Hand-over note after the visit to the survey-ship operator

They raise wreckage from the seabed. Divers can't reach it, so they need a tethered, remotely operated work vehicle that ties recovery lines to it at 1,000 m. It is a light work-class machine with two five-function arms and cameras, flown from a cabin on the ship. They and their sister companies would take four a year.

What they need:
- Each arm carries 25 kg anywhere in its range and reaches at least 0.9 m from its root. One hand opens over 80 mm shackles and thimbles, the other over 250 mm frame members.
- It holds station against 1.5 knots from ahead and 1 knot from abeam.
- If the power fails with empty hands, it comes up by itself.
- Its place in the hangar is 2.6 m long, 1.5 m wide and 2.4 m high, with the arms folded and the tether attached.
- They ask for 800 kg in air. The crane takes 1.5 t.
- It is lifted at one point by their 6.5 t bow shackle, which has a 25 mm pin. The lifting gear must stand three times the vehicle's weight, pulled 30° off plumb.
- The ship has a 24 mm tether with power cores and fibres, fed with 3,000 V at 400 Hz. On board they want an 18 kW supply at 300 V DC, to suit their test bench.
- It stands on a sunny deck at 45 °C and works in water at 4 °C. Everything outside is in salt water, and all housings are to IP 68 at working depth.
- The crew must be able to change a thruster, a damaged buoyancy unit or a valve on board, with hand tools.
- On top they want a guarded place to strap in a beacon of their own, 150 mm across and 80 mm high.

Processes and suppliers are open.

The designer's answer:

**What has to float, and what has to hang**

At 1,000 m the sea presses with 100 bar. Anything hollow must resist that or be filled with oil, and every kilogram that sinks needs buoyancy. So I start with the frame. Welded aluminium weighs about 0.6 kg in water for each kilogram in air. Polypropylene, at 0.91 g/cm³, floats slightly. Four vehicles a year don't pay for frame moulds, and a router cuts sheet. The side frames and skids become 40 mm sheet, the deck 30 mm. Plastic threads creep, so the main joints take M8 screws in steel barrel nuts and inserts, while tenons and tongues take the shear.

For the main buoyancy I weigh syntactic foam against glass spheres. A 330 mm sphere displaces 19.3 kg of sea water and weighs 8.4 kg, so eight lift 87 kg. Foam of 0.35 g/cm³ would do that with about 22 kg less weight in air, or some 60 kg less once the domes and their bases go too. I still take the spheres: they soak up no water, and the crew can swap one by lifting the top rack and opening four latches. Each sits in a flooded, rotomoulded polyethylene dome. Foam fills the odd spaces under the deck and at bow and stern.

Two rows of four domes take 1,735 mm of length. A fifth pair would add 445 mm and, with the folded arms ahead, bring the vehicle to about 2.8 m. A second tier would raise the tether's bend restrictor from 2.11 m to 2.55 m. Both break the hangar limits.

Polypropylene shouldn't carry the lift. A 100 x 100 x 6 mm aluminium column runs from a stainless channel under the lower shelf up through the deck, and carries the middles of upper shelf and deck on cleats. I estimate the centre of gravity 724 mm aft of the bow face. A column there would stand in the forward upright thruster's wash, which runs from 470 to 770 mm. So the column stands at 875 mm and its eye reaches forward to 728 mm.

At 980 kg, three times the weight is 28.8 kN. At 30° the sideways 14.4 kN acts 505 mm above the spreader and the upright 25 kN acts 147 mm off centre: 11 kN m on 66,700 mm³, or 165 MPa, plus 11 MPa direct. A pull that leans diagonally brings the column's corners to some 215 MPa. The alloy's proof stress is 240 MPa.

**Six thrusters and a clear middle**

Two thrusters ahead and two across would give 1,000 N each way. Four at 40° to the keel give 4 x 500 x cos 40° = 1.53 kN ahead and 1.29 kN sideways, so I choose those. With a drag coefficient of 1.2, 1.5 knots on the bow needs about 0.83 kN, and 1 knot abeam about 0.48 kN. Two upright thrusters give 1 kN. They stand in a well between the domes, and a 300 mm square shaft through shelves and floor passes their wash.

Each motor gives 10 N m at 1,900 rpm, 2 kW, straight to the propeller. A dry motor's shaft seal would face 100 bar. I fill the motor with oil and let a spring and rolling diaphragm keep it 0.2 to 0.6 bar above the sea. A double-row angular-contact bearing takes the thrust. Ducts are sintered nylon and propellers cast A356.

**Twenty-five kilograms at arm's length**

Electric joints would each need a reducer, a brake and a rotating seal. A hydraulic cylinder 40 mm across needs none of these, and a check valve holds its load. With 32 mm bore and 16 mm rod, it pushes with 8.75 kN at 109 bar and pulls with the same at 145 bar.

I take the payload as 250 N. On the longer arm the grip lies 0.96 m from the shoulder, which asks for 240 N m. The shoulder's lever is 60 mm with the arm level: 525 N m. At the top of its travel the lever shrinks to 29 mm, 251 N m, but there only the forearm reaches out, and with its own weight and the payload it asks for about 210. The elbow is weakest when straight, at 256 N m. The payload takes 156 N m of that, and an estimated 22 kg of forearm and hand about 65 N m, even in air. The slew cylinder works at 80 bar and gives at least 180 N m; on a 10° list the payload asks for about 50.

The wrist is an orbital motor of 40 N m, where a payload held 100 mm off its axis needs 25. The jaw's 45 mm piston pulls with 7.7 kN, which leaves 1.3 kN at each short tip and 0.5 kN at each long one. Heavy things therefore belong deep in the long jaw.

Arm links are laser-cut 316, with milled aluminium for the forearm plates. Pins are ground 316 in bronze, laminate or acetal bushes. Each arm base and its slew anchor bolt to one 20 mm aluminium plate let into the skid, so the slew cylinder's force closes in metal.

One arm's five functions at full speed take 6.2 L/min of the pump's 7. With both arms moving at once, everything slows.

**Dry pods and wet valves**

The motor drives and computers need dry air. Two pods of 6061 tube, 225 mm outside, have walls of at least 12.5 mm behind the seals: 10 MPa x 112.5 / 12.5 = 90 MPa. One cap of each carries the tray and every socket, so it is wired in the open and slides in as one. A wedge lock presses aluminium bridges against the wall to lead the heat out.

The valves go into oil at sea pressure, with their driver board above them. One connector then serves ten solenoids, and the cover carries no depth load. Spring-loaded compensators keep these circuits, the transformer and the junction box full.

The tether's 3 kV cores are joined under oil, and the transformer feeds the 300 V bus. Six thrusters and the pump draw 54 A, or 16.2 kW. Two converters add up to 0.6 kW. Lost telemetry or a wet leak probe drops the main contactor.

Eleven hoses serve each arm: two to the slew cylinder, and nine that arch forward and loop past the joints with slack.

**Putting it together and opening it again**

The skid comes first, then the loaded lower shelf, the column, the upper shelf, the side frames and the deck with its thrusters and domes. Lift eye, rack and arms follow. Between 4 and 45 °C the skids slide up to 4 mm along the stern half of the aluminium lower shelf. Its two stern screws on each side therefore sit in 21 mm slots and are only nipped up. The side frames slide up to 4.3 mm along the upper shelf, which is held firm beside the column, so its two forward screws on each side have the same slots.

A level thruster comes off by two cross bolts. A valve cover lifts out through a hatch of 316 x 224 mm. An upright thruster is slower, as the rack and the domes beside it must come off first.

**Against the brief**

*Arms.* Payload is met in joint force at both ends of travel. Reach is met: 1.01 m and 1.11 m for 0.9 m. The jaws open about 98 and 280 mm for 80 and 250, met. But a full load at full reach would pitch the free vehicle by some 20°, so it must land or brace first. Whether the work allows that is a question to the operator, and still open.

*Current.* To be tested; the 500 N per thruster is an estimate, two of the four run in reverse, ahead or sideways, and push less, and the tether's own drag isn't counted. At 1.5 knots that is about 9 N for each metre across the stream, so it must be worked out for the length paid out.

*Rising without power.* To be tested. On paper, with empty hands, it is about 5 kg light without the tether's own weight, with trim to be checked in water. With 500 m of slack tether hanging from it, that allows only 10 g per metre, so before the first dive the tether must be weighed in water, and given floats if it is heavier. With its two 5 kg trim weights off it floats about 14 kg light. A heavier load that stays in the jaws keeps it down.

*Size.* Met: about 2.34 m long, 1.34 m wide and 2.11 m high, within 2.6 x 1.5 x 2.4 m.

*Mass.* Missed: about 980 kg against 800. Transformer, pump and spheres alone are 161 kg. The crane's 1.5 t is met. Foam in place of the spheres and their domes would save only some 60 kg of the 180, so I ask the operator whether 980 kg, plus the lifting braces, will do.

*Lifting.* Missed until the column is braced. The column passes on paper, with its worst spot estimated at 215 MPa of 240, but the plastic deck has to stay it against the sideways pull, and that needs a proof load. If the deck gives, the sideways 14.4 kN alone, acting 1.44 m above the column's foot, makes 311 MPa, so before release metal braces must tie the spreader to the lower shelf and its channel. They have to be sized and led past the pods, the junction box and the upright thrusters' wash, and the weight and foam they cost made good, as only 5 kg of lift is spare. The model doesn't yet have these braces or the extra foam to carry them. The eye takes the 25 mm pin.

*Supply.* Met: 18 kW at 300 V from the ship's 3,000 V.

*Depth and sealing.* The spheres are rated for 7,000 m and the camera's glass for 2,000 m. The pod tubes' 90 MPa is well under 240, but buckling and the drilled caps have to be calculated before the housings are pressure-tested. Lamps, sonar, Doppler log, sound probe, transponder, recovery flasher and connectors must still be specified for 1,000 m. Against salt water there are anodised aluminium, 316 and zinc anodes, whose life isn't shown yet and needs a sum.

*Temperature.* To be tested. Lengthwise the slots free the upper shelf and the stern half of the lower one, but the lower shelf's front half has none, and there the plastic must give. Across the vehicle nothing slides: the plastic deck and floor change their width by up to 6 mm more than the shelves, and side frames and skids must bend. Their stress, and how far sun and electronics heat the pods above 45 °C on deck, have to be worked out before release.

*Service and beacon.* Both met, though the rack must be slid up the tether before a dome can come off. The guard is 175 mm wide inside and 89 mm deep above its screw heads, for a beacon of 150 x 80 mm.

The thinnest margins are in the arms. I estimate up to 210 MPa in the arms' plates with the slew stalled, and 213 MPa in the jaw rod's stud with the arm stalled on its long tips. Annealed 316 is only sure of about 205, so both may yield. Before release the plates must be thickened or the slew's 90 bar relief lowered, and the jaw rod needs a stronger steel; then both go on the test list.

design.py (build123d, millimetres) builds the pieces and their assembly, and ends with product, the parts list, where each made piece names the folder of its shop programs. Its other words: bodies: what moves as one, the first standing still; joins: how the copies of a body hold; joints: a tree, each at 0 in the pose drawn; stops: copies that meet at the end of a range; loops: pins that close a linkage; springs: their two ends; cables: drawn only; order: each copy with the way it comes from, and how far; show: about six seconds of the product at work; yearly: how many are made in a year; spec: the ratings, loads, sizes and flows of such a product; drives: what moves each axis; tools: tool points with their payload; balances: it walks, flies, swims or balances. Part 1 of 6:

FILE: design.py
"""Light work-class ROV for 1000 m: polypropylene frame, glass-sphere buoyancy, six thrusters, two five-function hydraulic arms.

x runs to port, y aft from the face of the front beam, z up from the ship's deck. Frame plates keep these datums in their own plane.
"""
import math
from collections import defaultdict

from build123d import *


UP, DOWN, PORT, STBD, AFT, FORE = (0, 0, 1), (0, 0, -1), (1, 0, 0), (-1, 0, 0), (0, 1, 0), (0, -1, 0)
BOTH = (-1, 1)

# ISO 261 coarse pitches, ISO 273 clearance holes and counterbores for ISO 4762 heads
PITCH = {3: 0.5, 4: 0.7, 5: 0.8, 6: 1, 8: 1.25, 10: 1.5, 12: 1.75, 16: 2}
CLEAR = {3: 3.4, 4: 4.5, 5: 5.5, 6: 6.6, 8: 9, 10: 11, 12: 13.5, 16: 17.5}
SINK_D = {3: 6.5, 4: 8, 5: 10, 6: 11, 8: 15, 10: 21, 12: 25}  # from M10 up they take a washer
WASHER = {6: (12, 6.4, 1.6), 8: (16, 8.4, 1.6), 10: (20, 10.5, 2), 12: (24, 13, 2.5), 16: (30, 17, 3)}  # ISO 7089: diameter, bore, thickness
SEAT, PRESS = 0.02, 0.06  # interference of bearing rings and dowels in bored or reamed seats, and of bronze bushes
SHAFT_SEAT = 20.012  # m5, for the thrusters' bearings
LEAD = 0.8  # lead-in chamfer of bores, spigots and shaft ends
SQUEEZE = 0.4  # of a flat gasket
BUTTON_ANODE = (25, 12, 7)  # diameter, height, length of its M6 stud; each housing that plastic parts from the shelves has one
# Connectors and glands: thread, pitch, stud, flats, length, diameter of the tail. No plug fits a socket of another kind
CONNECTORS = {"Bulkhead connector": (16, 1.5, 13, 22, 55, 13), "Fibre connector": (16, 1.5, 13, 22, 70, 11), "Feed connector": (16, 1.5, 13, 22, 60, 14),
              "Motor connector": (20, 1.5, 13, 27, 65, 16), "Supply connector": (36, 2, 22, 46, 100, 27), "Tether gland": (25, 1.5, 15, 32, 45, 22)}

# Frame
HALF, SIDE_T = 625, 40
BAY = HALF - SIDE_T
LENGTH = 1750
MID = LENGTH / 2
DECK_Z, DECK_T = 1220, 30
UNDER_DECK = DECK_Z - DECK_T
DECK_SCREW_Z = DECK_Z - DECK_T / 2
PANEL_T = 25
POST_W, MID_POST_W, WINDOW_Z, WINDOW_R = 120, 90, (535, 1150), 60
KNEE, KNEE_WINDOW = (420, 450), (325, 350)  # legs of the brace across the stern corner, above the wash of the stern thruster, and of its window
HEAVE_Y, WASH_WAY = 620, 300  # the wash of each heave thruster has a square shaft down through shelves and floor
WASH_WINDOWS = tuple((0, y, WASH_WAY, WASH_WAY) for y in (HEAVE_Y, LENGTH - HEAVE_Y))
# The screws of the frame's main joints take steel threads: a barrel nut behind an edge, an insert in a face. Tenons and tongues take the shear
FRAME_NUT, FRAME_NUT_AT, INSERT_D, INSERT_L = (14, 20), 25, 12, 15
TENON_Y, TENON_W, TENON_PLAY, TONGUE, TONGUE_Y = (720, 1270), 100, 0.3, 8, 250
SLOT_Y, SLOT_Z, SLOT_SIZE = (620, 1130), 380, (320, 90)
STERN_SLOT, SKID_HOLES, FENDER_SLOTS = (1540, 410, 220, 140), ((MID, 230), (1640, 120)), (1030, 1350)
BEAM_T, BEAM_H = 30, 165
BEAM_SCREW_X, BEAM_END_Z = (-365, 41, 447), (1090, 1150)
DECK_SCREW_Y, FENDER_SCREW_Y, FENDER_TOP_SCREW_Z = 200, (560, 875, 1190, 1505), 1255
FENDER_T, FENDER_Y, FENDER_Z = 30, (450, 1600), (1060, 1320)
FISH_SIZE, FISH_HOLES = (70, 140, 5), (36, 90)
SKID_FISH_Y, UPRIGHT_FISH_Y = (390, 1360), (90, 1660)
UPRIGHT_T, UPRIGHT_H, UPRIGHT_R = 20, 270, 60
UPRIGHT_WINDOW_Y, UPRIGHT_WINDOW_Z, UPRIGHT_WINDOW = (520, 1230), 1410, (280, 90)
LASHING_SIZE, LASHING_Z, LASHING_PITCH = (340, 105, 5), 1432, 260
WELL_HALF, INNER_H = 180, 260
INNER_X = WELL_HALF + PANEL_T / 2
INNER_SCREW_Y, INNER_WINDOWS, INNER_WINDOW_H = (120, 560, 1190, 1630), ((475, 150), (MID, 370), (1285, 150)), 160  # y and length of each window
RIB_X, RIB_H, RIB_SCREW_Z = -77, 130, (1087, 1149)
BUMPER_H = 144
STBD_BUMPER = dict(x=-404, z=1108, width=372, depth=165, bolts=(-100, 76), bolt_z=-4, bevel=0, screw=180)
PORT_BUMPER = dict(x=467, z=1124, width=298, depth=115, bolts=(-74, 74), bolt_z=-16, bevel=25, screw=130)

# Skid
SKID_H, SKID_NOSE = 290, -285
SKID_WINDOW_Y, SKID_WINDOW_Z, SKID_WINDOW = (460, 1290), 170, (480, 80)
FLOOR_Z, FLOOR_T = 92, 20
FLOOR_TOP = FLOOR_Z + FLOOR_T
FLOOR_NOSE = ((200, -40, 150), (385, -195, 10), (415, -150, 30), (470, -95, 30), (BAY, -95))
FLOOR_END, FLOOR_SCREW_Y = 1720, (-50, 65, 180, 530, 875, 1260, 1650)
FLOOR_WINDOWS = ((410, 290, 200, 360), (132, 170, 180, 190), (132, 385, 180, 100), (355, 850, 310, 690), (355, 1450, 310, 410),
                 (0, MID, WASH_WAY, LENGTH - 2 * HEAVE_Y + WASH_WAY))  # x, y, width, length
CROSS_Y, CROSS_HALF, CROSS_H, CROSS_HOLE_X, CROSS_HOLE_D = -20, 305, 100, (73, 200), 48
CROSS_TOP = FLOOR_TOP + CROSS_H
WEB_X, WEB_SCREW_Z = (-264, 0, 264), (140, 185)
WEB_END, WEB_FOOT_Y, WEB_TOP_Y = 430, (80, 370), 370
SKID_TOP_HALF, SKID_TOP_Y, SKID_TOP_SCREW_Y = 400, (-25, 140), 55
COVER_PLATE_SIZE, COVER_PLATE_AT, COVER_PLATE_SCREWS = (165, 70, 5), (442, 20), [(-62, s * 18) for s in BOTH]  # over the port slew cylinder

# Shelves
SHELF_T, SHELF_R, SHELF_SIDE, SHELF_SCREW_DROP, SHELF_FRONT, DRAIN_D = 5, 8, 62, 44, 50, 80
LOWER_Z, LOWER_LIP, LOWER_END, LOWER_SCREW_Y = 304, 42, LENGTH, (280, 600, 875, 1250, 1630)
SLIDING_SCREW_Y, SLIDE = LOWER_SCREW_Y[-2:], 10  # the skids swell and shrink more than the shelf: these screws are only nipped up, and slide in its slots
UPPER_Z, UPPER_LIP, UPPER_END, UPPER_SCREW_Y = 520, 30, 985, (110, 590, 940)
UPPER_SLIDING_SCREW_Y = UPPER_SCREW_Y[:2]  # the side frames slide here in the same way
LOWER_DRAINS = [(s * 130, 370) for s in BOTH]
UPPER_DRAINS = [(s * x, y) for s in BOTH for x, y in ((120, 370), (300, 320))]
LOWER_WINDOWS = (*WASH_WINDOWS, *[(s * x, *rest) for s in BOTH for x, *rest in ((470, 270, 90, 170), (320, 680, 220, 160), (375, 1120, 300, 160), (310, 1660, 260, 90))])  # x, y, width, length
PACK_AT = (375, 490)  # of the valve packs
HATCH = (PACK_AT[0], 517, 316, 224)  # over each: the cover passes with its connector and hose end
UPPER_WINDOWS = (WASH_WINDOWS[0], *[(s * x, *rest) for s in BOTH for x, *rest in (HATCH, (305, 710, 190, 90))])
BEARER_SIZE, BEARER_T, BEARER_R, BEARER_Y, BEARER_SCREW_X = (1130, 120, 45), 4, 6, (1355, 1535), 548  # under transformer and pump
DIVIDER_X, DIVIDER_Y, DIVIDER_L, DIVIDER_PITCH = 205, 185, 240, 160
DIVIDER_H = UPPER_Z - SHELF_T - LOWER_Z
WEIGHT_SIZE, WEIGHT_PITCH, WEIGHT_AT = (65, 230, 30), 170, [(s * 315, 185) for s in BOTH]
ANODE_D, ANODE_T, ANODE_AT = 70, 20, [(s * 500, y) for s in BOTH for y in (745, 1660)]
UPPER_ANODE_AT = (490, MID)
GUIDE_SIZE, GUIDE_AT, GUIDE_WINDOW, GUIDE_SCREWS = (160, 140, 5), (-498, SHELF_FRONT, 315), (2, 20, 116, 60), [(s * 50, -40) for s in BOTH]  # for the starboard hoses
GUIDE_TIE_HOLES = ((-68, 60), (-68, 5), (-68, -10), (0, -58))

# Lift, for three times the weight at 30 degrees off plumb once metal braces hold the column; they are still to be sized and drawn
# The eye reaches forward from a column to stand over the centre of gravity, above the rack. The deck stays the column, and a channel under the lower shelf hangs on it
COLUMN_W, COLUMN_WALL, COLUMN_R, COLUMN_TOP, COLUMN_PLAY, COLUMN_DRAIN_D = 100, 6, 6, 1600, 0.4, 16
PLUG_W = COLUMN_W - 2 * COLUMN_WALL - COLUMN_PLAY
FOOT_H, FOOT_SCREWS, FOOT_BOLT_Z, CROSS_BOLT_PITCH = 85, (56, 56), 60, 50
CLEAT_SIZE, CLEAT_PITCH, CLEAT_TOPS = (30, 100, 50), 64, (UPPER_Z - SHELF_T, UNDER_DECK)
CHANNEL_SIZE, CHANNEL_END_H, CHANNEL_SCREW_X = (1140, 160, 160), 55, 480
SPREADER_SIZE, SPREADER_SCREWS, LIFT_PAD_SIZE = (330, 200, 20), (290, 150), (120, 132, 20)
EYE_Y, EYE_Z, EYE_T, EYE_R, EYE_HOLE, EYE_LINER_D = 728, 1745, 32, 45, 28, 36
EYE_SPIGOT_L, EYE_NECK_H, EYE_BOLT_Z, EYE_SLOT_W = 160, 60, (1500, 1565), 120
TETHER_AT, TERMINATION_D, TERMINATION_L, TERMINATION_STUD, RESTRICTOR_L, TETHER_L = (115, MID), 64, 400, 36, 470, 150
STAY_T, STAY_R = 30, 45

# Buoyancy. With both trim weights the vehicle floats nearly level and about 5 kg light, and rises if the power fails; the weights come off for a payload
DOME_D, DOME_H, DOME_WALL, DOME_TRIM, DOME_SINK, DOME_FLAT = 380, 400, 4, 40, 8, 2
DOME_X, DOME_PITCH = 405, 445
DOME_AT = [(s * DOME_X, MID + (k - 1.5) * DOME_PITCH) for s in BOTH for k in range(4)]
BASE_SIZE, BASE_R, DOME_DRAIN = (396, 400, 35), 40, 100
SIDE_DRAIN_D, SIDE_DRAIN_PCD = 40, 270  # round the sphere's pad
LATCH_ANGLES, LATCH_FOOT, LATCH_SCREW_Z = (45, 135, 225, 315), 30, 110
SPHERE_D, SPHERE_WALL, PAD_D, PAD_T = 330, 11, 208, 25
SPHERE_Z = PAD_T - 0.5 + math.sqrt(SPHERE_D**2 - DOME_DRAIN**2) / 2
BLOCK_SIZE, BLOCK_R = (356, 230, 445), 75
BLOCK_SCREW_X, BLOCK_SCREW_Y, BLOCK_SCREW_Z = 120, 70, 330
SLAB_SIZE, SLAB_X, SLAB_PITCH, SLAB_GRIP = (360, 700, 190), 395, 220, 105
BOW_FOAM_HALF, BOW_FOAM_Y, BOW_FOAM_T, BOW_FOAM_NOTCH = 575, (45, 515), 140, (138, 195)
BOW_FOAM_SCREWS = [(s * 225, y) for s in BOTH for y in (200, 430)]
WELL_FOAM_SIZE, WELL_FOAM_Y, SKID_FOAM_SIZE, SKID_FOAM_AT = (356, 180, INNER_H), 365, (235, 300, 170), (132, 300)
FOAM_PITCH, FOAM_INSERT = 100, (20, 36)
DECK_WINDOWS = ((DOME_X, 185, 250, 180), (DOME_X, 672, 250, 320))  # x, y, width and length of those in the port bow quarter
STERN_WINDOW, BASE_POCKET, BULKHEAD_WINDOW = (0, 1450, 290, 280), (330, 24), (260, 230)
RACK_Z, RACK_HALF, RACK_Y, RACK_SCREW_X = 1657, 430, (230, 1720), 150
BULKHEAD_H, BULKHEAD_SCREW_Z = RACK_Z - DECK_Z, (60, 200)
BULKHEAD_Y = (BLOCK_SIZE[1] + PANEL_T / 2, LENGTH - BLOCK_SIZE[1] - PANEL_T / 2)
GUARD_H, GUARD_WALL, GUARD_PCD = 105, 10, 80
SMALL_GUARD_D, SMALL_GUARD_AT, LARGE_GUARD_D, LARGE_GUARD_AT, FLASHER_AT = 150, (-85, 335), 195, (128, 355), (108, 490)

# Thruster, along its own z with the propeller at 0
THRUSTER_X, THRUSTER_Y, THRUSTER_Z, THRUSTER_ANGLE = 430, 400, 875, 40
HEAVE_Z = 1300
DUCT_D, DUCT_BORE, DUCT_Z, DUCT_FOOT, DUCT_FOOT_Z, GRID_PCD, GRID_T, GRID_PITCH = 280, 244, (-65, 50), 180, (-40, 25), 272, 2, 26
DUCT_FOOT_W, BARREL_NUT_D = 36, 16
HEAVE_FEET = (0, 180)  # a heave duct spans the well, with a foot on each inner upright
BARREL_NUTS = [(-DUCT_FOOT_W / 2, DUCT_FOOT - 17, z) for z in DUCT_FOOT_Z]
PYLON_H = UNDER_DECK - THRUSTER_Z - BARREL_NUTS[0][1]  # from the deck to the cross bolts
PYLON_T, PYLON_R, PYLON_L, PYLON_HALF, PYLON_FEET = 6, 9, 160, 66, (104, 130)
MOTOR_D, MOTOR_BORE, MOTOR_TUBE_L, SPIGOT_L = 102, 90, 150, 24
MOUTH_D, MOUTH_L, SPIGOT_SCREW_Z = 92, 13.5, 7  # the wider mouth lets the O-ring pass the screw holes
NOSE_Z, NOSE_T, NOSE_PILOT, NOSE_PILOT_L, NOSE_PCD = -60, 18, 54, 34, 76
TUBE_Z = NOSE_Z - NOSE_T - MOTOR_TUBE_L
TAIL_L, TAIL_SPIGOT, TAIL_THREAD, TAIL_SOCKET_Z, TAIL_FLAT, TAIL_WIRE_Y, EARTH_STUD = 40, 16, 94, -20, 48, 29.5, (26, 0, -4)
BEARING_SINK, SEAL_TRACK_D, HUB_BORE = 6, 19.9, 14
FRONT_BEARING_Z, REAR_BEARING_Z = NOSE_Z - NOSE_T - SPIGOT_L + BEARING_SINK, TUBE_Z + SPIGOT_L - 12
TAIL_CAP_L, TAIL_CAP_FLOOR, TAIL_CAP_BORE, TAIL_SPRING_D, TAIL_WIRE = 70, 56, 66, 40, 3
CUP_D, CUP_T, CUP_PIN_D, CUP_STROKE, DIAPHRAGM_T, FOLD_DEPTH = 56, 3, 10, 11, 2, 12  # the stroke each way takes up 32 mL; 40 K swell the oil by 13
CUP_PIN_PROUD = 12  # at mid-stroke; the pin stays in its guide when the spring of a dry motor is slack
CUP_Z = SQUEEZE / 2 - TAIL_SPIGOT - DIAPHRAGM_T
CUP_L, CUP_RECESS = TAIL_CAP_FLOOR + CUP_Z - CUP_STROKE, (TAIL_SPRING_D + 0.6, 14)
TAIL_SPRING_L = TAIL_CAP_FLOOR + CUP_Z - CUP_T
STATOR_Z, STATOR_L, ROTOR_L, END_TURNS_D, SEAL_SINK = -197, 88, 70, 76, 12
CORE_Z = STATOR_Z + (STATOR_L - ROTOR_L) / 2
LEDGE_L, STATOR_PIN, STATOR_PIN_PCD = 15, (4, 20), 85  # the stator stands on a ledge in the tube, and two pins in it take the torque
ROTOR_BORE, GLUE_GAP, ROTOR_KEY, KEY_SEAT = 25, 0.03, (8, 7, 40), 4  # key and seat to DIN 6885
HUB_HALF, DRIVE_PIN_Z, DRIVE_SLOT = 20, -16, (37, 5.3, 7)
BLADE_ROWS, BLADE_PITCH = ((18, 34, 12), (45, 52, 10), (75, 70, 7), (100, 82, 5), (122, 88, 3.5)), 130  # radius, chord, thickness; about 10 N m and 500 N at 1900 rpm

# Cameras, lamps and sonar
CAMERA_AT, CAMERA_D, CAMERA_BORE, CAMERA_L, CAMERA_BACK, BEZEL_T, BEZEL_PCD = (0, 12, 945), 216, 158, 143, 32, 16, 203
PORT_D, PORT_WALL, PORT_FLANGE, PORT_GROOVE = 176, 8, (190, 8), (186, 178, 2.3)  # the whole wall stands on the seat, and the O-ring lies outside it
HANGER_Y = CAMERA_AT[1] + CAMERA_L
CAMERA_WAIST, CAMERA_RIM = 186, 24
HANGER_HALF, HANGER_SCREW_X, HANGER_PCD, CAMERA_SOCKET_Z = 96, 40, 156, 30
SERVO_SIZE, SERVO_HOLES, HORN_T, HORN_HOLES, PAN_Z, TILT_X, BRACKET_T = (20, 34, 26), 22, 6, 14, -70, -52, 5
SEAT_SCREWS, CAMERA_VENT, CAMERA_ANODE = [(s * 15, -55) for s in BOTH], (-30, -20), (30, -20)
LAMP_D, LAMP_L, LAMP_Y, LAMP_Z, THIRD_LAMP_AT = 95, 90, 100, 912, (360, 140)
ANGLE_T, ANGLE_R, ANGLE_W, ANGLE_FOOT, ANGLE_REACH, ANGLE_SCREW, PAIR = 4, 6, 52, 56, 115, 38, 28
SHELF_CAMERA_AT = ((-440, 150), (478, 320))
CAN_D, CLAMP_D, CLAMP_L, CLAMP_H = 55, 71, 50, 41
PROBE_X, PROBE_Y, PROBE_BAND, TIE_D = 120, 190, {"Sound probe": 75, "Depth gauge": 100}, 4
SONAR_SIZE, SONAR_Z, SONAR_POST_X, SONAR_POST_Y, SONAR_POST_H, SONAR_PITCH = (112, 150, 155), 716, 36, (60, 200), 295, 80
SONAR_Y = sum(SONAR_POST_Y) / 2
SIDE_CAMERA_Y, SIDE_CAMERA_Z = 125, 765
LOG_AT, LOG_PCD = (0, 1500), 140

# Electronics pods and junction box
POD_D, POD_BORE, POD_L, POD_X, POD_RISE = 225, 200, 540, 265, 135
POD_Y = MID + 50  # caps and plugs stand aft of the valve covers' way up
WORKING_BORE, SEAL_LAND = 198, 28  # the tray slides on the narrower bore, clear of the O-rings' lands
CAP_T, CAP_SPIGOT, CAP_PCD, CAP_RECESS, CAP_ANODE, LEAK_PROBE_AT, LEAK_PROBE_SIZE = 18, 24, 213, (170, 10), (0, -62), (0, -85), (24, 14, 6)
SOCKET_R, SOCKET_ANGLE, SOCKET_PITCH = 76, 27.5, 34
POWER_SOCKETS = [(-SOCKET_R * math.sin(math.radians(k * SOCKET_ANGLE)), SOCKET_R * math.cos(math.radians(k * SOCKET_ANGLE))) for k in range(-4, 5)] + [(0, 0)]
CONTROL_SOCKETS = [(SOCKET_PITCH * (k - (count - 1) / 2), y) for y, count in ((-24, 5), (6, 4), (36, 5), (70, 3)) for k in range(count)]
POWER_LEADS = ("stop", "thruster 4", "thruster 1", "thruster 5", "thruster 6", "thruster 3", "pump motor", "thruster 2", "link", "supply")
CONTROL_LEADS = ("starboard pack", "doppler log", "sound probe", "depth gauge", "port pack", "starboard camera", "wrist camera", "port camera", "lamp 3",
                 "fibre", "lamp 1", "sonar", "side camera", "stop", "link", "dome camera", "lamp 2")
POWER_EARTH, CONTROL_EARTH, TRAY_EARTH, BOX_EARTH = (42, 5), (82, 6), (76, 34), (-25, -55)
TRAY_SIZE, TRAY_DROP, TRAY_LIP, TRAY_SCREW = (170, 486, 4), 42, (100, 32), (35, -19)
BRIDGE_T, BRIDGE_PITCH, PILLAR_L, WEDGE_SIZE = 30, 16, 125, (12, 320, 11.8)
ROW_Y = [94 + 96 * k for k in range(4)]
DRIVE_SIZE, DRIVE_AT = (70, 88, 45), [(s * 41, y) for y in ROW_Y for s in BOTH]
MODULE_PITCH = 78
FUSE_SIZE, FUSE_Y, FUSE_PITCH, FUSE_SCREWS = (126, 50, 55), 458, 18, 140
CONTROLLER_SIZE, CONTROLLER_HOLES, CONTROLLER_Y = (130, 100), (120, 90), 238
CONTROLLER_PLUGS = {"supply": (-42, -42), "attitude": (-22, -42), "lamps": (8, -42), "telemetry": (40, -42), "leak": (56, 1),
                    "link": (-44, 42), "starboard pack": (-22, 42), "sound probe": (0, 42), "depth gauge": (22, 42), "port pack": (44, 42)}
CRADLE_Y, CRADLE_T, CRADLE_HALF, CRADLE_H, CRADLE_FOOT_X = (MID - 80, MID + 80), 30, 410, 110, 365
CRADLE_SCREW_X, CRADLE_NUT_Z = [s * POD_X + k * 128 for s in BOTH for k in BOTH], 72
CLAMP_BAR_Z, CLAMP_BAR_HALF = (190, 275), 145
BOX_SIZE, BOX_WALL, BOX_FLOOR, BOX_AT, BOX_GLAND_X, BOX_SOCKET_X = (140, 220, 90), 16, 12, (-488, 845), -22, 28
LID_T, LID_FRAME_T, LID_PITCH, GASKET_T = 20, 5, (42, 47), 2
BOX_BLEED = (0, BOX_SIZE[1] / 2, BOX_SIZE[2] - 9)
TERMINAL_SIZE, TERMINAL_SCREWS = (44, 50, 44), 62
TRANSFORMER_AT, TRANSFORMER_FEET, PUMP_AT, PUMP_FEET = (0, 1410), (320, 180), (0, 1640), (240, 140)
# Glands and hose tails of the two: root, direction, diameter, length
TRANSFORMER_PORTS = {"primary": ((-225, 0, 205), STBD, 26, 50), "secondary": ((225, 0, 205), PORT, 26, 50), "oil": ((-225, 0, 85), STBD, 14, 25),
                     "fill": ((225, -70, 110), PORT, 14, 25), "vent": ((225, -25, 110), PORT, 14, 25)}
PUMP_PORTS = {"motor": ((-150, 0, 195), UP, 26, 55), "reservoir": ((265, 0, 145), PORT, 14, 25),
              "port pressure": ((265, 36, 70), PORT, 18, 25), "port return": ((265, 12, 70), PORT, 18, 25),
              "starboard pressure": ((265, -12, 70), PORT, 18, 25), "starboard return": ((265, -36, 70), PORT, 18, 25),
              "test": ((265, -30, 145), PORT, 14, 25), "drain": ((265, 30, 145), PORT, 14, 25)}

# Valve packs, compensators and filling panel
MANIFOLD_SIZE, COVER_H, COVER_WALL, COVER_TOP = (290, 144, 56), 115, 14, 6
COVER_SOCKET, COVER_OIL, COVER_BLEED = ((x, MANIFOLD_SIZE[1] / 2, COVER_H - drop) for x, drop in ((0, 30), (-60, 30), (60, COVER_TOP + 5)))
STATION_X = [40 * k for k in range(-2, 3)]
VALVE_PORTS = {"P": (-9, 0), "T": (9, 0), "A": (0, -7.7), "B": (0, 7.7)}  # mounting face ISO 4401-02-01-0-05, about its middle
VALVE_SCREWS, VALVE_SIZE = [(s * x, y) for s in BOTH for x, y in ((11.25, -12), (12, 12))], (32, 110, 62)
GALLERIES = {"pressure": (-112, -3.5, 25), "return": (112, 32, 38)}  # x of its port; y and z of its drilling
SERVICE_Z = {"A": 43, "B": 13}
SERVICE_LINES = [f"{axis} {way}" for axis in ("elbow", "jaw", "wrist", "shoulder", "slew") for way in ("out", "in")]  # from inboard: A and B of one valve serve one actuator
PACK_FEET = (120, 100)
VALVE_BOARD_SIZE, VALVE_BOARD_HOLES, BOARD_T, LONG_SPACER, SHORT_SPACER = (200, 80), (120, 70), 1.6, 75, 10
VALVE_PLUG_Y, BUS_PLUG_AT, PLUG_H = -33, (0, 0), 19  # a mated plug stands so high on the board
COMP_D, COMP_BORE, COMP_L, COMP_END, COMP_PCD, COMP_RISE = 118, 90, 230, 28, 104, 103
COMP_PISTON_Z, COMP_PISTON_L, COMP_SPRING_L, COMP_ROD_L, COMP_TRAVEL = 75, 30, 125, 215, (-47, 50)
COMP_SPRING_D, COMP_WIRE = 80, 6
COMP_PORTS, COMP_RELIEF, COMP_SCREWS = {"a": (-25, 0), "b": (25, 0), "c": (0, -25)}, (0, 25), 6
# 1 serves the valve covers, 3 the pump; 2 and 4 together give the 13.6 L of transformer and junction box a reserve of 0.6 L each way
COMP_AT, COMP_HOSES = ((0, 62), (-450, 990), (300, 990), (-300, 990)), ("abc", "ab", "ab", "ab")
FILL_SIZE, FILL_PITCH, FILL_SCREW_PITCH = (380, 110, 5), 48, 350

# Arms. Each link is drawn from the side: x along it, z along its pins
SLEW_X, SLEW_Y = 530, -230
SHOULDER = (150, 230)
UPPER_ARM, WRIST_AT = 340, (315, 100)
# The cylinders' strokes give: slew -1 to 96 inward, shoulder -16 to 93 above level, elbow -119 to -5 from straight
POSE = {-1: dict(slew=60, shoulder=92, elbow=-78, wrist=90), 1: dict(slew=23, shoulder=92, elbow=-11, wrist=12)}
PIN_D, PIN_PLAY, AXLE_END_D, SLEEVE_D, BUSH_D = 20, 0.05, 16, 32, 38
STOUT_PIN_D, WASHER_ROOM = 25, 2  # the pins of the shoulder and elbow cylinders span between the plates
PIN_FLOAT, PIN_DRAW = 0.2, -0.5  # a shank is so much longer than its grip where eyes turn on it, and shorter where its nut clamps a sleeve
PLATE_T, INNER_HALF, OUTER_HALF, CHEEK_PAD_T = 6, 40, 48, 25
UPPER_PLATE_T = 8  # the upper arm's two plates have no web between them, and take the twist of a stalled slew
BLOCK_Z, BLOCK_H, BLOCK_FRONT, LUG_T, LUG_R = 138, 120, 96, 20, 28
BLOCK_HUB_R, BLOCK_RECESS, BLOCK_RECESS_X = 30, (84, 18, 7), (-5, 19)
BASE_GAP, BASE_BACK, BASE_AFT, BASE_SCREWS = BLOCK_H + 4, 20, 90, [(y, s * 38) for y in (-8, 68) for s in BOTH]
SLEW_LEVER = (70 * math.cos(math.radians(62)), 70 * math.sin(math.radians(62)))
ANCHOR_X, ANCHOR_Y, ANCHOR_H, ANCHOR_R, ANCHOR_SCREW_Y = 548, 70, 55, 18, (45, 80)
ARM_PLATE_T, ARM_PLATE_R, ARM_PLATE_SCREW_Y, ARM_ANODE_AT, ARM_PLATE_WINDOW = 20, 22, (100, 180), (-70, 150), (95, 152, 150, 56)
YOKE_SCREWS = [(x, BLOCK_Z + s * 44) for x in (62, 82) for s in BOTH]
SHOULDER_LEVER = (65 * math.cos(math.radians(-50)), 65 * math.sin(math.radians(-50)))
SHOULDER_ANCHOR, ELBOW_ANCHOR, ELBOW_LEVER = (285, 25), (36, -117), (82, 0)
FLOAT_T, FLOAT_R, FLOAT_L, LONG_FLOAT_L, FLOAT_TOP, FLOAT_SCREW_X = 75, 85, 290, 342, 70, (-40, 100, 235)
FLOAT_PLACE = Pos(0, -12) * Rot(0, 0, 5)
FORE_FLOAT_SIZE, FORE_FLOAT_X, FORE_FLOAT_SCREW_X = (214, 130, 104), 147, (55, 112)
FORE_SCREW_X, FORE_SCREW_Y, FORE_HALF = (85, 180, 240), 37, 45
CAMERA_PLATE_T, CAMERA_PLATE_X, CAMERA_PLATE_HALF, WRIST_CAMERA_X = 20, (30, 265), 58, 150
HOOK_D, HOOK_EYE_R, HOOK_SHANK, HOOK_R, HOOK_TIP, HOOK_SIDE, HOOK_GAP = 16, 24.2, 195, 50, 35, 35, 80

# Cylinders, along their own z from the base pin
BARREL_D, BORE_D, ROD_D, CAP_THREAD, COLLAR_D = 40, 32, 16, 34, 46
UNDER_CHROME = 0.07  # a rod is ground so much under size; the hard chrome brings it to f8
GROUND_ROD_D = ROD_D - UNDER_CHROME
BARREL_MOUTH = (8.2, 9.7, 11)  # depths of thread, run-out and the O-ring's lead-in
# Working and relief pressure on each rod's side, set at its valve stack; the other side is set a quarter lower
BAR = {"slew": (80, 90), "shoulder": (145, 160), "elbow": (145, 160), "jaw": (70, 80)}
EYE_D, EYE_END, EYE_W, EYE_BUSH_D = 44, 20, 24, 28
PISTON_GROOVE = (24.5, 3.2)  # ISO 7425-1
BASE_CAP_L, CAP_PLUG_L, PISTON_L, GLAND_L, ROD_EYE_L, ROD_STUD = 34, 17, 13, 21, 33, 13
BASE_PORT_Z, GLAND_PORT_Z, PORT_FLAT, GLAND_WAY_Y = 27, 6, 21.5, 11
ROD_SEAL_WALL, ROD_SEAL_L, ROD_SEAL_SINK, WIPER_L = 3, 4.5, 10, 3
ROD_THREAD = (12, 1.25, 10, 2)  # diameter and pitch; diameter and length of its relief
LONG_STROKE, SHORT_STROKE = 133, 104
DEAD_LENGTH = BASE_CAP_L + 2 * CAP_PLUG_L + PISTON_L + GLAND_L + ROD_EYE_L
JOINT_GRIP, SLEW_GRIP, SLEW_LEVER_GRIP = 2 * (OUTER_HALF + UPPER_PLATE_T), BASE_GAP + 2 * LUG_T, BLOCK_H + EYE_W + 1
SLEW_CYLINDER_Z = BLOCK_Z + (BLOCK_H + EYE_W + 1) / 2

# Wrist and jaw, along their own z from the spindle's face
HEAD_D, HEAD_L, HOUSING_Z, ADAPTER_L, ADAPTER_SKIRT, ADAPTER_GROOVE = 92, 60, (-147, -61), 26, 9, (68, 61, 1.9)
WRIST_BEARING_Z, STUB_L, KEY_L, LEAK_WAY_X, WRIST_DRAIN_Z, WRIST_ANODE_Z = -81, 13, 20, -25.5, -156, -105
SWIVEL_SEAL_Z, SWIVEL_OIL_Z, SWIVEL_GROOVE = (-87, -107, -127), (-97, -117), (45, 3.2)
ADAPTER_SCREWS, WRIST_MOTOR_D, WRIST_MOTOR_L, WRIST_MOTOR_PCD = (74, 28), 60, 110, 45
SKIRT_GROOVE = (WRIST_MOTOR_D + 3.2, 2.8)
WRIST_RECESS, WRIST_RECESS_Z = (66, 16, 2.5), (-131, -165)  # in the undersides of housing and adapter
JAW_BORE, JAW_BORE_L, JAW_STROKE, JAW_PISTON_L = 45, 45, 19, 14
JAW_ROD_D, JAW_ROD_THREAD, JAW_COLLAR_D = 25, (20, 1.5, 17.7, 3), 32  # rod and stud alone keep the crosshead square under a load across the fingers
GROUND_JAW_ROD_D = JAW_ROD_D - UNDER_CHROME
FEED_X, RISER_X, CROSS_FEED_Z, TOP_FEED_Z = 11, 30, -53, -11
PALM_T, PALM_HALF, PALM_SPIGOT, PALM_SCREWS, CHEEK_SCREW_X = 20, 36, 8, (62, 30), 20
JAW_STOP_Z = -PALM_SPIGOT - JAW_STROKE
JAW_PLATE_T, JAW_PIN_D, FINGER_PIVOT = 8, 12, (62, 96)
JAW_DOWEL_L = 70  # captive between the cheeks
FINGER_GRIP = 2 * (PALM_HALF + JAW_PLATE_T)
CROSSHEAD_Z, LINK_X, LINK_Z, LINK_L, LINK_W = 22, 14, 47, 40, 26
NARROW_GAP, WIDE_GAP, FINGER_SLEEVE_D = 28, 50, 18
# Finger outlines about their pivot, with x outward: knee, tip, spacers, and whether it ends in a cross bar
SHORT_FINGER = dict(knee=(-6, 80), tip=(-62, 142), spacers=((-6, 80),), bar=False)
LONG_FINGER = dict(knee=(22, 185), tip=(-47, 350), spacers=((11, 95), (22, 185)), bar=True)
TIP_BAR_D = 28


# ---------------------------------------------------------------- sketches and holes that many pieces share

ON_FLOOR = (Align.CENTER, Align.CENTER, Align.MIN)
HANGING = (Align.CENTER, Align.CENTER, Align.MAX)


def outline(*corners):
    """A face through corners (x, y), rounded where they are (x, y, radius)."""
    with BuildSketch() as face:
        Polygon(*[c[:2] for c in corners], align=None)
        for x, y, radius in (c for c in corners if len(c) == 3):
            fillet(face.vertices().sort_by_distance((x, y, 0))[0], radius)
    return face.sketch


def lobes(*circles):
    """A link's face: circles (x, y, radius), listed anticlockwise, and the tangents round them."""
    touch = []
    for (x0, y0, r0), (x1, y1, r1) in zip(circles, circles[1:] + circles[:1]):
        a = math.atan2(y1 - y0, x1 - x0) - math.acos((r0 - r1) / math.hypot(x1 - x0, y1 - y0))
        touch += [(x0 + r0 * math.cos(a), y0 + r0 * math.sin(a)), (x1 + r1 * math.cos(a), y1 + r1 * math.sin(a))]
    with BuildSketch() as face:
        with BuildLine():
            for k in range(0, len(touch), 2):
                flank = Line(touch[k], touch[k + 1])
                TangentArc(touch[k + 1], touch[(k + 2) % len(touch)], tangent=flank % 1)
        make_face()
    return face.sketch


def windows(places, radius=40):
    """Openings with round corners, each given by its middle and its two sizes."""
    with BuildSketch() as openings:
        for x, y, *size in places:
            with Locations((x, y)):
                RectangleRounded(*size, radius)
    return openings.sketch


def turned(*steps):
    """The half section of a round piece from (diameter, z), chamfered where they are (diameter, z, chamfer)."""
    points, corners = [Vector(s[0] / 2, s[1]) for s in steps], []
    for k, (step, here) in enumerate(zip(steps, points)):
        beside = (points[k - 1], points[(k + 1) % len(points)])
        corners += [here + (p - here).normalized() * step[2] for p in beside] if len(step) == 3 else [here]
    return Plane.XZ * outline(*[(c.X, c.Y) for c in corners])


def double_ended(length, *mouth):
    """The half section of a tube with the same steps at both ends, listed from the outside in."""
    return turned(*mouth, *[(size, length - z, *lead) for size, z, *lead in reversed(mouth)])


def threaded_tube(d, bore, length, thread, pitch, depths):
    """The half section of a tube with a thread at each end, whose crests clear the O-rings that pass them."""
    return double_ended(length, (d, 0, 0.5), (thread, 0), (thread, depths[0]), (thread - pitch, depths[0]), (thread - pitch, depths[1]), (bore, depths[2]))


def groove(d, root_d, z, width):
    """Cuts a square groove about z, from diameter d to root_d."""
    revolve(turned((d, z - width / 2), (root_d, z - width / 2), (root_d, z + width / 2), (d, z + width / 2)), mode=Mode.SUBTRACT)


def facing(points, way):
    return [Plane(origin=p, z_dir=way).location for p in points]


def ring_of(count, pcd, z=0.0, start=0.0):
    turns = [math.radians(start + 360 * k / count) for k in range(count)]
    return [(pcd / 2 * math.cos(a), pcd / 2 * math.sin(a), z) for a in turns]


def corners_of(pitch, z=0.0, at=(0, 0)):
    return [(at[0] + sx * pitch[0] / 2, at[1] + sy * pitch[1] / 2, z) for sx in BOTH for sy in BOTH]


def level(points, z):
    return [(p[0], p[1], z) for p in points]


def abeam(x, points):
    return [(x, y, z) for y, z in points]


def spot(frame, *point):
    return tuple((frame * Pos(*point)).position)


def along(frame, way):
    return tuple(Vector(spot(frame, *way)) - frame.position)


def boss(points, way, d, height):
    """Round bosses that stand on points and point along way."""
    with Locations(*facing(points, way)):
        Cylinder(d / 2, height, align=ON_FLOOR)


def drill(points, way, d, depth):
    """Holes into a face that looks along way."""
    with Locations(*facing(points, way)):
        Cylinder(d / 2, depth, align=HANGING, mode=Mode.SUBTRACT)


def blind_hole(points, way, d, depth):
    """Blind holes that end in the drill's point."""
    drill(points, way, d, depth)
    with Locations(*facing([Vector(p) - Vector(way) * depth for p in points], way)):
        Cone(0, d / 2, 0.3 * d, align=HANGING, mode=Mode.SUBTRACT)


def tap(points, way, size, depth, pitch=None):
    """Blind tapped holes: the thread at its major diameter, and the tap drill two pitches deeper."""
    pitch = pitch or PITCH[size]
    drill(points, way, size, depth)
    drill(points, way, round(size - pitch + 0.01, 1), depth + 2 * pitch)


def recesses(points, way, across, size):
    """Shallow panels, as long (along across), wide and deep as size gives, in a face that looks along way."""
    for point in points:
        extrude(Plane(point, x_dir=across, z_dir=way) * windows([(0, 0, *size[:2])], 4), -size[2], mode=Mode.SUBTRACT)


def nut_seats(points, way, across, t):
    """Holes for M8 screws in an edge that looks along way, each crossed by the seat of a frame nut through the plate's thickness t."""
    blind_hole(points, way, CLEAR[8], FRAME_NUT_AT + 18)
    drill([Vector(p) - Vector(way) * FRAME_NUT_AT + Vector(across) * t / 2 for p in points], across, FRAME_NUT[0], t)


def foam_seats(points, way):
    blind_hole(points, way, FOAM_INSERT[0], FOAM_INSERT[1] + 1)


def anode_seat(point, way):
    tap([point], way, 6, BUTTON_ANODE[2] + 1.5)


def vent_port(point, way, wall):
    """M10 x 1, for the valve that lets pressure out of a dry housing and by which its seals are tried under vacuum."""
    drill([point], way, 9, wall)
    drill([point], way, 10, 12)


def counterbore(points, way, size, depth, sink=None):
    drill(points, way, CLEAR[size], depth)
    drill(points, way, SINK_D[size], (sink or size + 1) + (WASHER[size][2] if size >= 10 else 0))


def lead_in(points, way, d, size=LEAD):
    """Chamfers the mouths of bores of diameter d."""
    with Locations(*facing(points, way)):
        Cone(d / 2, d / 2 + size, size, align=HANGING, mode=Mode.SUBTRACT)


def flange(edge, out, length, t, radius, leg):
    """Folds a flange off a sheet that lies from z = 0 to t: edge is the middle of its root, leg its outside height (below 0: downward)."""
    with BuildSketch() as section:
        with Locations((0, t / 2 + radius)):
            Circle(radius + t)
            Circle(radius, mode=Mode.SUBTRACT)
            Rectangle(radius + t, radius + t, align=(Align.MIN, Align.MAX), mode=Mode.INTERSECT)
        with Locations((radius, t / 2 + radius)):
            Rectangle(t, abs(leg) - t - radius, align=Align.MIN)
    root = Plane((*edge, t / 2), x_dir=out, z_dir=Vector(out).cross(Vector(0, 0, leg)))
    extrude(root * section.sketch, length / 2, both=True)


def round_rim(part, axis, radius, ends=(-1,)):
    """Rounds the outer rim of the faces at the given ends of axis."""
    faces = part.faces().filter_by(axis).sort_by(axis)
    fillet([e for end in ends for e in faces[end].outer_wire().edges()], radius)


def cleat_screws(y, z):
    return corners_of((COLUMN_W + CLEAT_SIZE[0], CLEAT_PITCH), z, (0, y))


def column_way(y, t, play):
    """The lift column's opening in a plate, and the holes for the screws of the two cleats beside it."""
    extrude(windows([(0, y, COLUMN_W + play, COLUMN_W + play)], COLUMN_R + play / 2), t, mode=Mode.SUBTRACT)
    drill(cleat_screws(y, t), UP, CLEAR[10], t)


def cross_bolts(x, *heights):
    """Pairs of bolts across the lift column."""
    return [(x, s * CROSS_BOLT_PITCH / 2, z) for z in heights for s in BOTH]


def fish_holes(y, z):
    return [p[:2] for p in corners_of(FISH_HOLES, at=(y, z))]


def cover_screws(z):
    """Six screws in the middle of a valve cover's wall, three along each long side; the middle ones stand between two stations."""
    x, y = ((size - COVER_WALL) / 2 for size in MANIFOLD_SIZE[:2])
    return [(k * (x - 8) or STATION_X[3] / 2, s * y, z) for s in BOTH for k in (-1, 0, 1)]


def lid_screws(z):
    """Fourteen screws all round the junction box's rim."""
    x, y = ((size - BOX_WALL) / 2 for size in BOX_SIZE[:2])
    return [(s * x, k * LID_PITCH[1], z) for s in BOTH for k in range(-2, 3)] + corners_of((LID_PITCH[0], 2 * y), z)


ABOUT_FACE = Pos(0, LENGTH) * Rot(0, 0, 180)  # takes a piece from the bow to the stern
LEVEL_THRUSTERS = [end * Pos(s * THRUSTER_X, THRUSTER_Y, THRUSTER_Z) * Rot(0, 0, 180 - s * THRUSTER_ANGLE) * Rot(90, 0, 0)
                   for end in (Location(), ABOUT_FACE) for s in BOTH]
HEAVE_THRUSTERS = [end * Pos(0, HEAVE_Y, HEAVE_Z) * Rot(0, 0, -90) for end in (Location(), ABOUT_FACE)]
PYLON_SEATS = [frame * Plane((0, UNDER_DECK - THRUSTER_Z, sum(DUCT_FOOT_Z) / 2), x_dir=PORT, z_dir=FORE).location for frame in LEVEL_THRUSTERS]
PYLON_SCREWS = [spot(seat, *p) for seat in PYLON_SEATS for p in corners_of(PYLON_FEET)]
LATCH_SCREWS = ring_of(len(LATCH_ANGLES), DOME_D + 2 * LATCH_FOOT, start=LATCH_ANGLES[0])
SKID_FISH = [p for y in SKID_FISH_Y for p in fish_holes(y, SKID_H)]
UPRIGHT_FISH = [p for y in UPRIGHT_FISH_Y for p in fish_holes(y, DECK_Z)]
ARM_SCREWS = [(SLEW_Y + y, BLOCK_Z + z) for y, z in BASE_SCREWS] + [(ANCHOR_Y + y, SLEW_CYLINDER_Z) for y in ANCHOR_SCREW_Y]
ARM_PLATE_SCREWS = [(y, LOWER_Z - SHELF_SCREW_DROP) for y in ARM_PLATE_SCREW_Y]
FLOOR_SCREWS = [(y, FLOOR_Z + FLOOR_T / 2) for y in FLOOR_SCREW_Y]
FILL_SCREWS = [(SLOT_Y[1] + s * FILL_SCREW_PITCH / 2, SLOT_Z) for s in BOTH]
RIB_Y = (BEAM_T + HANGER_Y) / 2
HUNG_SCREWS = [(RIB_X, RIB_Y), (-RIB_X, LENGTH - RIB_Y)] + [(s * HANGER_SCREW_X, HANGER_Y + PANEL_T / 2) for s in BOTH]
INNER_SCREWS = [(s * INNER_X, y) for s in BOTH for y in INNER_SCREW_Y]
BLOCK_SCREWS = [(s * BLOCK_SCREW_X, y) for s in BOTH for y in (BLOCK_SCREW_Y, LENGTH - BLOCK_SCREW_Y)]
SLAB_SCREWS = [(s * SLAB_X + k * SLAB_PITCH / 2, MID) for s in BOTH for k in BOTH]
WELL_FOAM_SCREWS = [(s * FOAM_PITCH / 2, WELL_FOAM_Y) for s in BOTH]
SKID_FOAM_SCREWS = [(s * SKID_FOAM_AT[0] + k * FOAM_PITCH / 2, SKID_FOAM_AT[1]) for s in BOTH for k in BOTH]
BEARER_SCREWS = [(s * BEARER_SCREW_X, y) for s in BOTH for y in BEARER_Y]
DIVIDER_SCREWS = corners_of((2 * DIVIDER_X, DIVIDER_PITCH), at=(0, DIVIDER_Y))
PACK_SCREWS = [p for s in BOTH for p in corners_of(PACK_FEET, at=(s * PACK_AT[0], PACK_AT[1]))]
SADDLE_AT = [(x, y + dy) for x, y in COMP_AT for dy in (COMP_END / 2, COMP_L + COMP_END / 2)]
MACHINE_SCREWS = corners_of(TRANSFORMER_FEET, at=TRANSFORMER_AT) + corners_of(PUMP_FEET, at=PUMP_AT)
PROBE_SCREWS = corners_of((2 * PROBE_X, PAIR), at=(0, PROBE_Y))
WEIGHT_SCREWS = [(x, y + s * WEIGHT_PITCH / 2) for x, y in WEIGHT_AT for s in BOTH]
CHANNEL_SCREWS = [(s * CHANNEL_SCREW_X, MID) for s in BOTH]
CRADLE_FEET = [(s * CRADLE_FOOT_X, y) for s in BOTH for y in CRADLE_Y]
BOX_FEET = [(0, s * (BOX_SIZE[1] - BOX_WALL) / 2) for s in BOTH]
GUIDE_SEAT = Pos(*GUIDE_AT) * Rot(90, 0, 0)

# An angle bracket's foot lies on z = 0 and runs toward -x; the inner face of its leg is x = 0
SHELF_ANGLES = [Pos(*THIRD_LAMP_AT, UPPER_Z) * Rot(0, 0, 90), Pos(*SHELF_CAMERA_AT[0], UPPER_Z) * Rot(0, 0, 180), Pos(*SHELF_CAMERA_AT[1], UPPER_Z)]
POST_ANGLES = [Plane((s * BAY, LAMP_Y, LAMP_Z), x_dir=AFT, z_dir=(-s, 0, 0)).location for s in BOTH]
ANGLE_FEET = [(-ANGLE_SCREW, s * PAIR / 2) for s in BOTH]


# ---------------------------------------------------------------- frame and skid

def make_side_frame():
    front, rear, (sill, head) = BEAM_T + POST_W, MID + MID_POST_W / 2, WINDOW_Z
    stern = LENGTH - front
    with BuildPart() as frame:
        with BuildSketch(Plane.YZ):
            add(outline((BEAM_T, SKID_H), (LENGTH - BEAM_T, SKID_H), (LENGTH - BEAM_T, DECK_Z), (BEAM_T, DECK_Z)))
            add(outline(*[(y, z, WINDOW_R) for y, z in ((front, sill), (LENGTH - rear, sill), (LENGTH - rear, head), (front, head))]), mode=Mode.SUBTRACT)
            add(outline(*[(y, z, 30) for y, z in ((rear, sill), (stern, sill), (stern, head - KNEE[1]), (stern - KNEE[0], head), (rear, head))]), mode=Mode.SUBTRACT)
            add(outline((stern, head, 30), (stern - KNEE_WINDOW[0], head, 30), (stern, head - KNEE_WINDOW[1], 30)), mode=Mode.SUBTRACT)
            with Locations(*[(y, UNDER_DECK) for y in TENON_Y]):
                Rectangle(TENON_W + 2 * TENON_PLAY, DECK_T, align=(Align.CENTER, Align.MIN), mode=Mode.SUBTRACT)
                with Locations(*[(s * (TENON_W / 2 - 5), 5) for s in BOTH]):
                    Circle(9, mode=Mode.SUBTRACT)  # the cutter's run-out
            with Locations(*[(y, SLOT_Z) for y in SLOT_Y]):
                RectangleRounded(*SLOT_SIZE, 25, mode=Mode.SUBTRACT)
            add(windows([STERN_SLOT]), mode=Mode.SUBTRACT)
        extrude(amount=SIDE_T / 2, both=True)
        face = SIDE_T / 2
        drill([(face, y, DECK_SCREW_Z) for y in (DECK_SCREW_Y, *FENDER_SCREW_Y)], PORT, CLEAR[8], SIDE_T)
        drill([(face, y, UPPER_Z - SHELF_SCREW_DROP) for y in UPPER_SCREW_Y], PORT, CLEAR[10], SIDE_T)
        drill(abeam(face, [p for p in SKID_FISH + UPRIGHT_FISH if SKID_H < p[1] < DECK_Z]), PORT, INSERT_D, SIDE_T)  # M12 x 1.5
        drill(abeam(face, FILL_SCREWS), PORT, 8, SIDE_T)  # M8
        drill([(face, LAMP_Y + x, LAMP_Z + y) for x, y in ANGLE_FEET], PORT, 6, SIDE_T)  # M6
        nut_seats([(0, BEAM_T, z) for z in BEAM_END_Z], FORE, PORT, SIDE_T)
        nut_seats([(0, LENGTH - BEAM_T, z) for z in BEAM_END_Z], AFT, PORT, SIDE_T)
    return frame.part


def arm_plate_face(play=0):
    """Round the screws of arm base, floor and lower shelf."""
    (front, low), (_, high), (near, top), (far, _) = *ARM_SCREWS[:2], *ARM_PLATE_SCREWS
    return Plane.YZ * lobes(*[(y, z, ARM_PLATE_R + play) for y, z in ((front, low), (far, low), (far, top), (near, top), (front, high))])


def make_arm_plate():
    """Let into a skid: arm base and slew anchor are clamped to it metal on metal, and it leads their load back to the lower shelf and the floor."""
    t = ARM_PLATE_T
    with BuildPart() as plate:
        extrude(arm_plate_face(), t / 2, both=True)
        extrude(Plane.YZ * windows([ARM_PLATE_WINDOW], 25), t, both=True, mode=Mode.SUBTRACT)
        for points, size in ((ARM_SCREWS, 12), (ARM_PLATE_SCREWS, 10), (FLOOR_SCREWS[:3], 8)):
            drill(abeam(t / 2, points), PORT, CLEAR[size], t)
        drill([(t / 2, *ARM_ANODE_AT)], PORT, 8, t)  # M8
    return plate.part


def make_port_skid():
    with BuildPart() as skid:
        with BuildSketch(Plane.YZ):
            add(outline((SKID_NOSE, 0, 150), (LENGTH, 0, 100), (LENGTH, SKID_H, 25), (SKID_NOSE, SKID_H, 60)))
            with Locations(*[(y, SKID_WINDOW_Z) for y in SKID_WINDOW_Y]):
                SlotOverall(*SKID_WINDOW, mode=Mode.SUBTRACT)
            add(windows([(y, SKID_WINDOW_Z, length, SKID_WINDOW[1]) for y, length in SKID_HOLES], 35), mode=Mode.SUBTRACT)
        extrude(amount=SIDE_T)
        round_rim(skid, Axis.X, 6)
        extrude(arm_plate_face(TENON_PLAY), ARM_PLATE_T, dir=PORT, mode=Mode.SUBTRACT)
        with BuildSketch(Plane.YZ):
            with Locations(((TONGUE_Y - 25 + FLOOR_END) / 2, FLOOR_Z + (FLOOR_T + TENON_PLAY) / 2)):
                SlotCenterToCenter(FLOOR_END - TONGUE_Y + 25, FLOOR_T + TENON_PLAY)  # for the floor's tongue
        extrude(amount=TONGUE + 0.5, mode=Mode.SUBTRACT)
        drill(abeam(SIDE_T, ARM_SCREWS + ARM_PLATE_SCREWS), PORT, SINK_D[12], SIDE_T)
        counterbore(abeam(SIDE_T, FLOOR_SCREWS), PORT, 8, SIDE_T)
        drill([(SIDE_T, y, LOWER_Z - SHELF_SCREW_DROP) for y in LOWER_SCREW_Y], PORT, CLEAR[10], SIDE_T)
        drill(abeam(SIDE_T, [p for p in SKID_FISH if p[1] < SKID_H]), PORT, INSERT_D, SIDE_T)  # M12 x 1.5
    return skid.part


def make_starboard_skid():
    return mirror(make_port_skid(), Plane.YZ)


def make_skid_floor():
    side = (*FLOOR_NOSE, (BAY, TONGUE_Y - 18, 12), (BAY + TONGUE, TONGUE_Y), (BAY + TONGUE, FLOOR_END))
    with BuildPart() as floor:
        with BuildSketch():
            add(outline(*side, *[(-c[0], *c[1:]) for c in reversed(side)]))
            add(windows(sorted({(s * x, *rest) for x, *rest in FLOOR_WINDOWS for s in BOTH})), mode=Mode.SUBTRACT)
        extrude(amount=FLOOR_T)
        drill([(*LOG_AT, FLOOR_T)], UP, 112, FLOOR_T)
        drill([spot(Pos(*LOG_AT), *p) for p in ring_of(3, LOG_PCD, FLOOR_T)], UP, 8, FLOOR_T)  # M8
        drill([(x, y, FLOOR_T) for x in WEB_X for y in WEB_FOOT_Y], UP, CLEAR[8], FLOOR_T)
        drill(level(SKID_FOAM_SCREWS, FLOOR_T), UP, CLEAR[12], FLOOR_T)
        for s in BOTH:
            nut_seats([(s * BAY, y, FLOOR_T / 2) for y in FLOOR_SCREW_Y], (s, 0, 0), UP, FLOOR_T)
            drill([(s * (BAY + TONGUE), y, FLOOR_T / 2) for y in FLOOR_SCREW_Y], (s, 0, 0), CLEAR[8], 2 * TONGUE)
    return floor.part


def make_skid_web():
    front, step, top = CROSS_Y + PANEL_T, WEB_TOP_Y - 100, LOWER_Z - SHELF_T
    with BuildPart() as web:
        with BuildSketch(Plane.YZ):
            add(outline((front, FLOOR_TOP), (WEB_END, FLOOR_TOP), (WEB_END, top), (step + 60, top), (step, CROSS_TOP, 15), (front, CROSS_TOP)))
        extrude(amount=PANEL_T / 2, both=True)
        tap([(0, front, z) for z in WEB_SCREW_Z], FORE, 8, 27)
        tap([(0, y, FLOOR_TOP) for y in WEB_FOOT_Y], DOWN, 8, 27)
        tap([(0, SKID_TOP_SCREW_Y, CROSS_TOP), (0, WEB_TOP_Y, top)], UP, 8, 27)
    return web.part


def make_crossmember():
    with BuildPart() as member:
        Box(2 * CROSS_HALF, PANEL_T, CROSS_H, align=(Align.CENTER, Align.MIN, Align.MIN))
        drill([(s * x, 0, CROSS_H / 2) for s in BOTH for x in CROSS_HOLE_X], FORE, CROSS_HOLE_D, PANEL_T)
        counterbore([(x, 0, z - FLOOR_TOP) for x in WEB_X for z in WEB_SCREW_Z], FORE, 8, PANEL_T)
    return member.part


def make_skid_top():
    front, rear = SKID_TOP_Y
    with BuildPart() as top:
        extrude(outline((-SKID_TOP_HALF, front, 30), (SKID_TOP_HALF, front, 30), (SKID_TOP_HALF, rear), (-SKID_TOP_HALF, rear)), PANEL_T)
        counterbore([(x, SKID_TOP_SCREW_Y, PANEL_T) for x in WEB_X], UP, 8, PANEL_T)
        drill([spot(Pos(*COVER_PLATE_AT), *p, PANEL_T) for p in COVER_PLATE_SCREWS], UP, 8, PANEL_T)  # M8
    return top.part


def make_cover_plate():
    t = COVER_PLATE_SIZE[2]
    with BuildPart() as plate:
        with BuildSketch():
            RectangleRounded(*COVER_PLATE_SIZE[:2], 6)
        extrude(amount=t)
        drill(level(COVER_PLATE_SCREWS, t), UP, CLEAR[8], t)
    return plate.part


def make_hose_guide():
    t = GUIDE_SIZE[2]
    with BuildPart() as guide:
        with BuildSketch():
            RectangleRounded(*GUIDE_SIZE[:2], 4)
            add(windows([GUIDE_WINDOW], 6), mode=Mode.SUBTRACT)
        extrude(amount=t)
        drill(level([*GUIDE_SCREWS, *GUIDE_TIE_HOLES], t), UP, CLEAR[6], t)
    return guide.part


def shelf_pan(end, lip, screw_y, drains, openings):
    """A shelf's sheet with its four flanges folded down, its side holes, drains and the holes for the dividers."""
    bend, middle = SHELF_R + SHELF_T, (SHELF_FRONT + end) / 2
    width, length = 2 * (BAY - bend), end - SHELF_FRONT - 2 * bend
    with Locations((0, middle)):
        Box(width, length, SHELF_T, align=ON_FLOOR)
    for s in BOTH:
        flange((s * width / 2, middle), (s, 0, 0), length, SHELF_T, SHELF_R, -SHELF_SIDE)
        flange((0, middle + s * length / 2), (0, s, 0), width, SHELF_T, SHELF_R, -lip)
        drill([(s * BAY, y, SHELF_T - SHELF_SCREW_DROP) for y in screw_y], (s, 0, 0), CLEAR[10], SHELF_T)
    with Locations(*corners_of((2 * BAY, end - SHELF_FRONT), at=(0, middle))):
        Box(2 * (bend + SHELF_T), 2 * (bend + SHELF_T), 2 * SHELF_SIDE, mode=Mode.SUBTRACT)  # corner reliefs
    extrude(windows(openings), SHELF_T, mode=Mode.SUBTRACT)
    drill(level(drains, SHELF_T), UP, DRAIN_D, SHELF_T)
    drill(level(DIVIDER_SCREWS, SHELF_T), UP, CLEAR[8], SHELF_T)


def make_lower_shelf():
    with BuildPart() as shelf:
        shelf_pan(LOWER_END, LOWER_LIP, ARM_PLATE_SCREW_Y + LOWER_SCREW_Y, LOWER_DRAINS, LOWER_WINDOWS)
        with BuildSketch(Plane.YZ):
            with Locations(*[(y, SHELF_T - SHELF_SCREW_DROP) for y in SLIDING_SCREW_Y]):
                SlotCenterToCenter(SLIDE, CLEAR[10])
        extrude(amount=BAY, both=True, mode=Mode.SUBTRACT)
        drill(level(PACK_SCREWS + SADDLE_AT + BEARER_SCREWS + CHANNEL_SCREWS + WEIGHT_SCREWS + ANODE_AT + [(x, WEB_TOP_Y) for x in WEB_X], SHELF_T), UP, CLEAR[8], SHELF_T)
        drill(level(MACHINE_SCREWS, SHELF_T), UP, CLEAR[10], SHELF_T)
        drill(corners_of(FOOT_SCREWS, SHELF_T, (0, MID)), UP, CLEAR[12], SHELF_T)
        drill(level(PROBE_SCREWS, SHELF_T), UP, CLEAR[6], SHELF_T)
        drill([spot(Pos(0, 0, SHELF_T - LOWER_Z) * GUIDE_SEAT, *p) for p in GUIDE_SCREWS], FORE, CLEAR[6], SHELF_T)
    return shelf.part
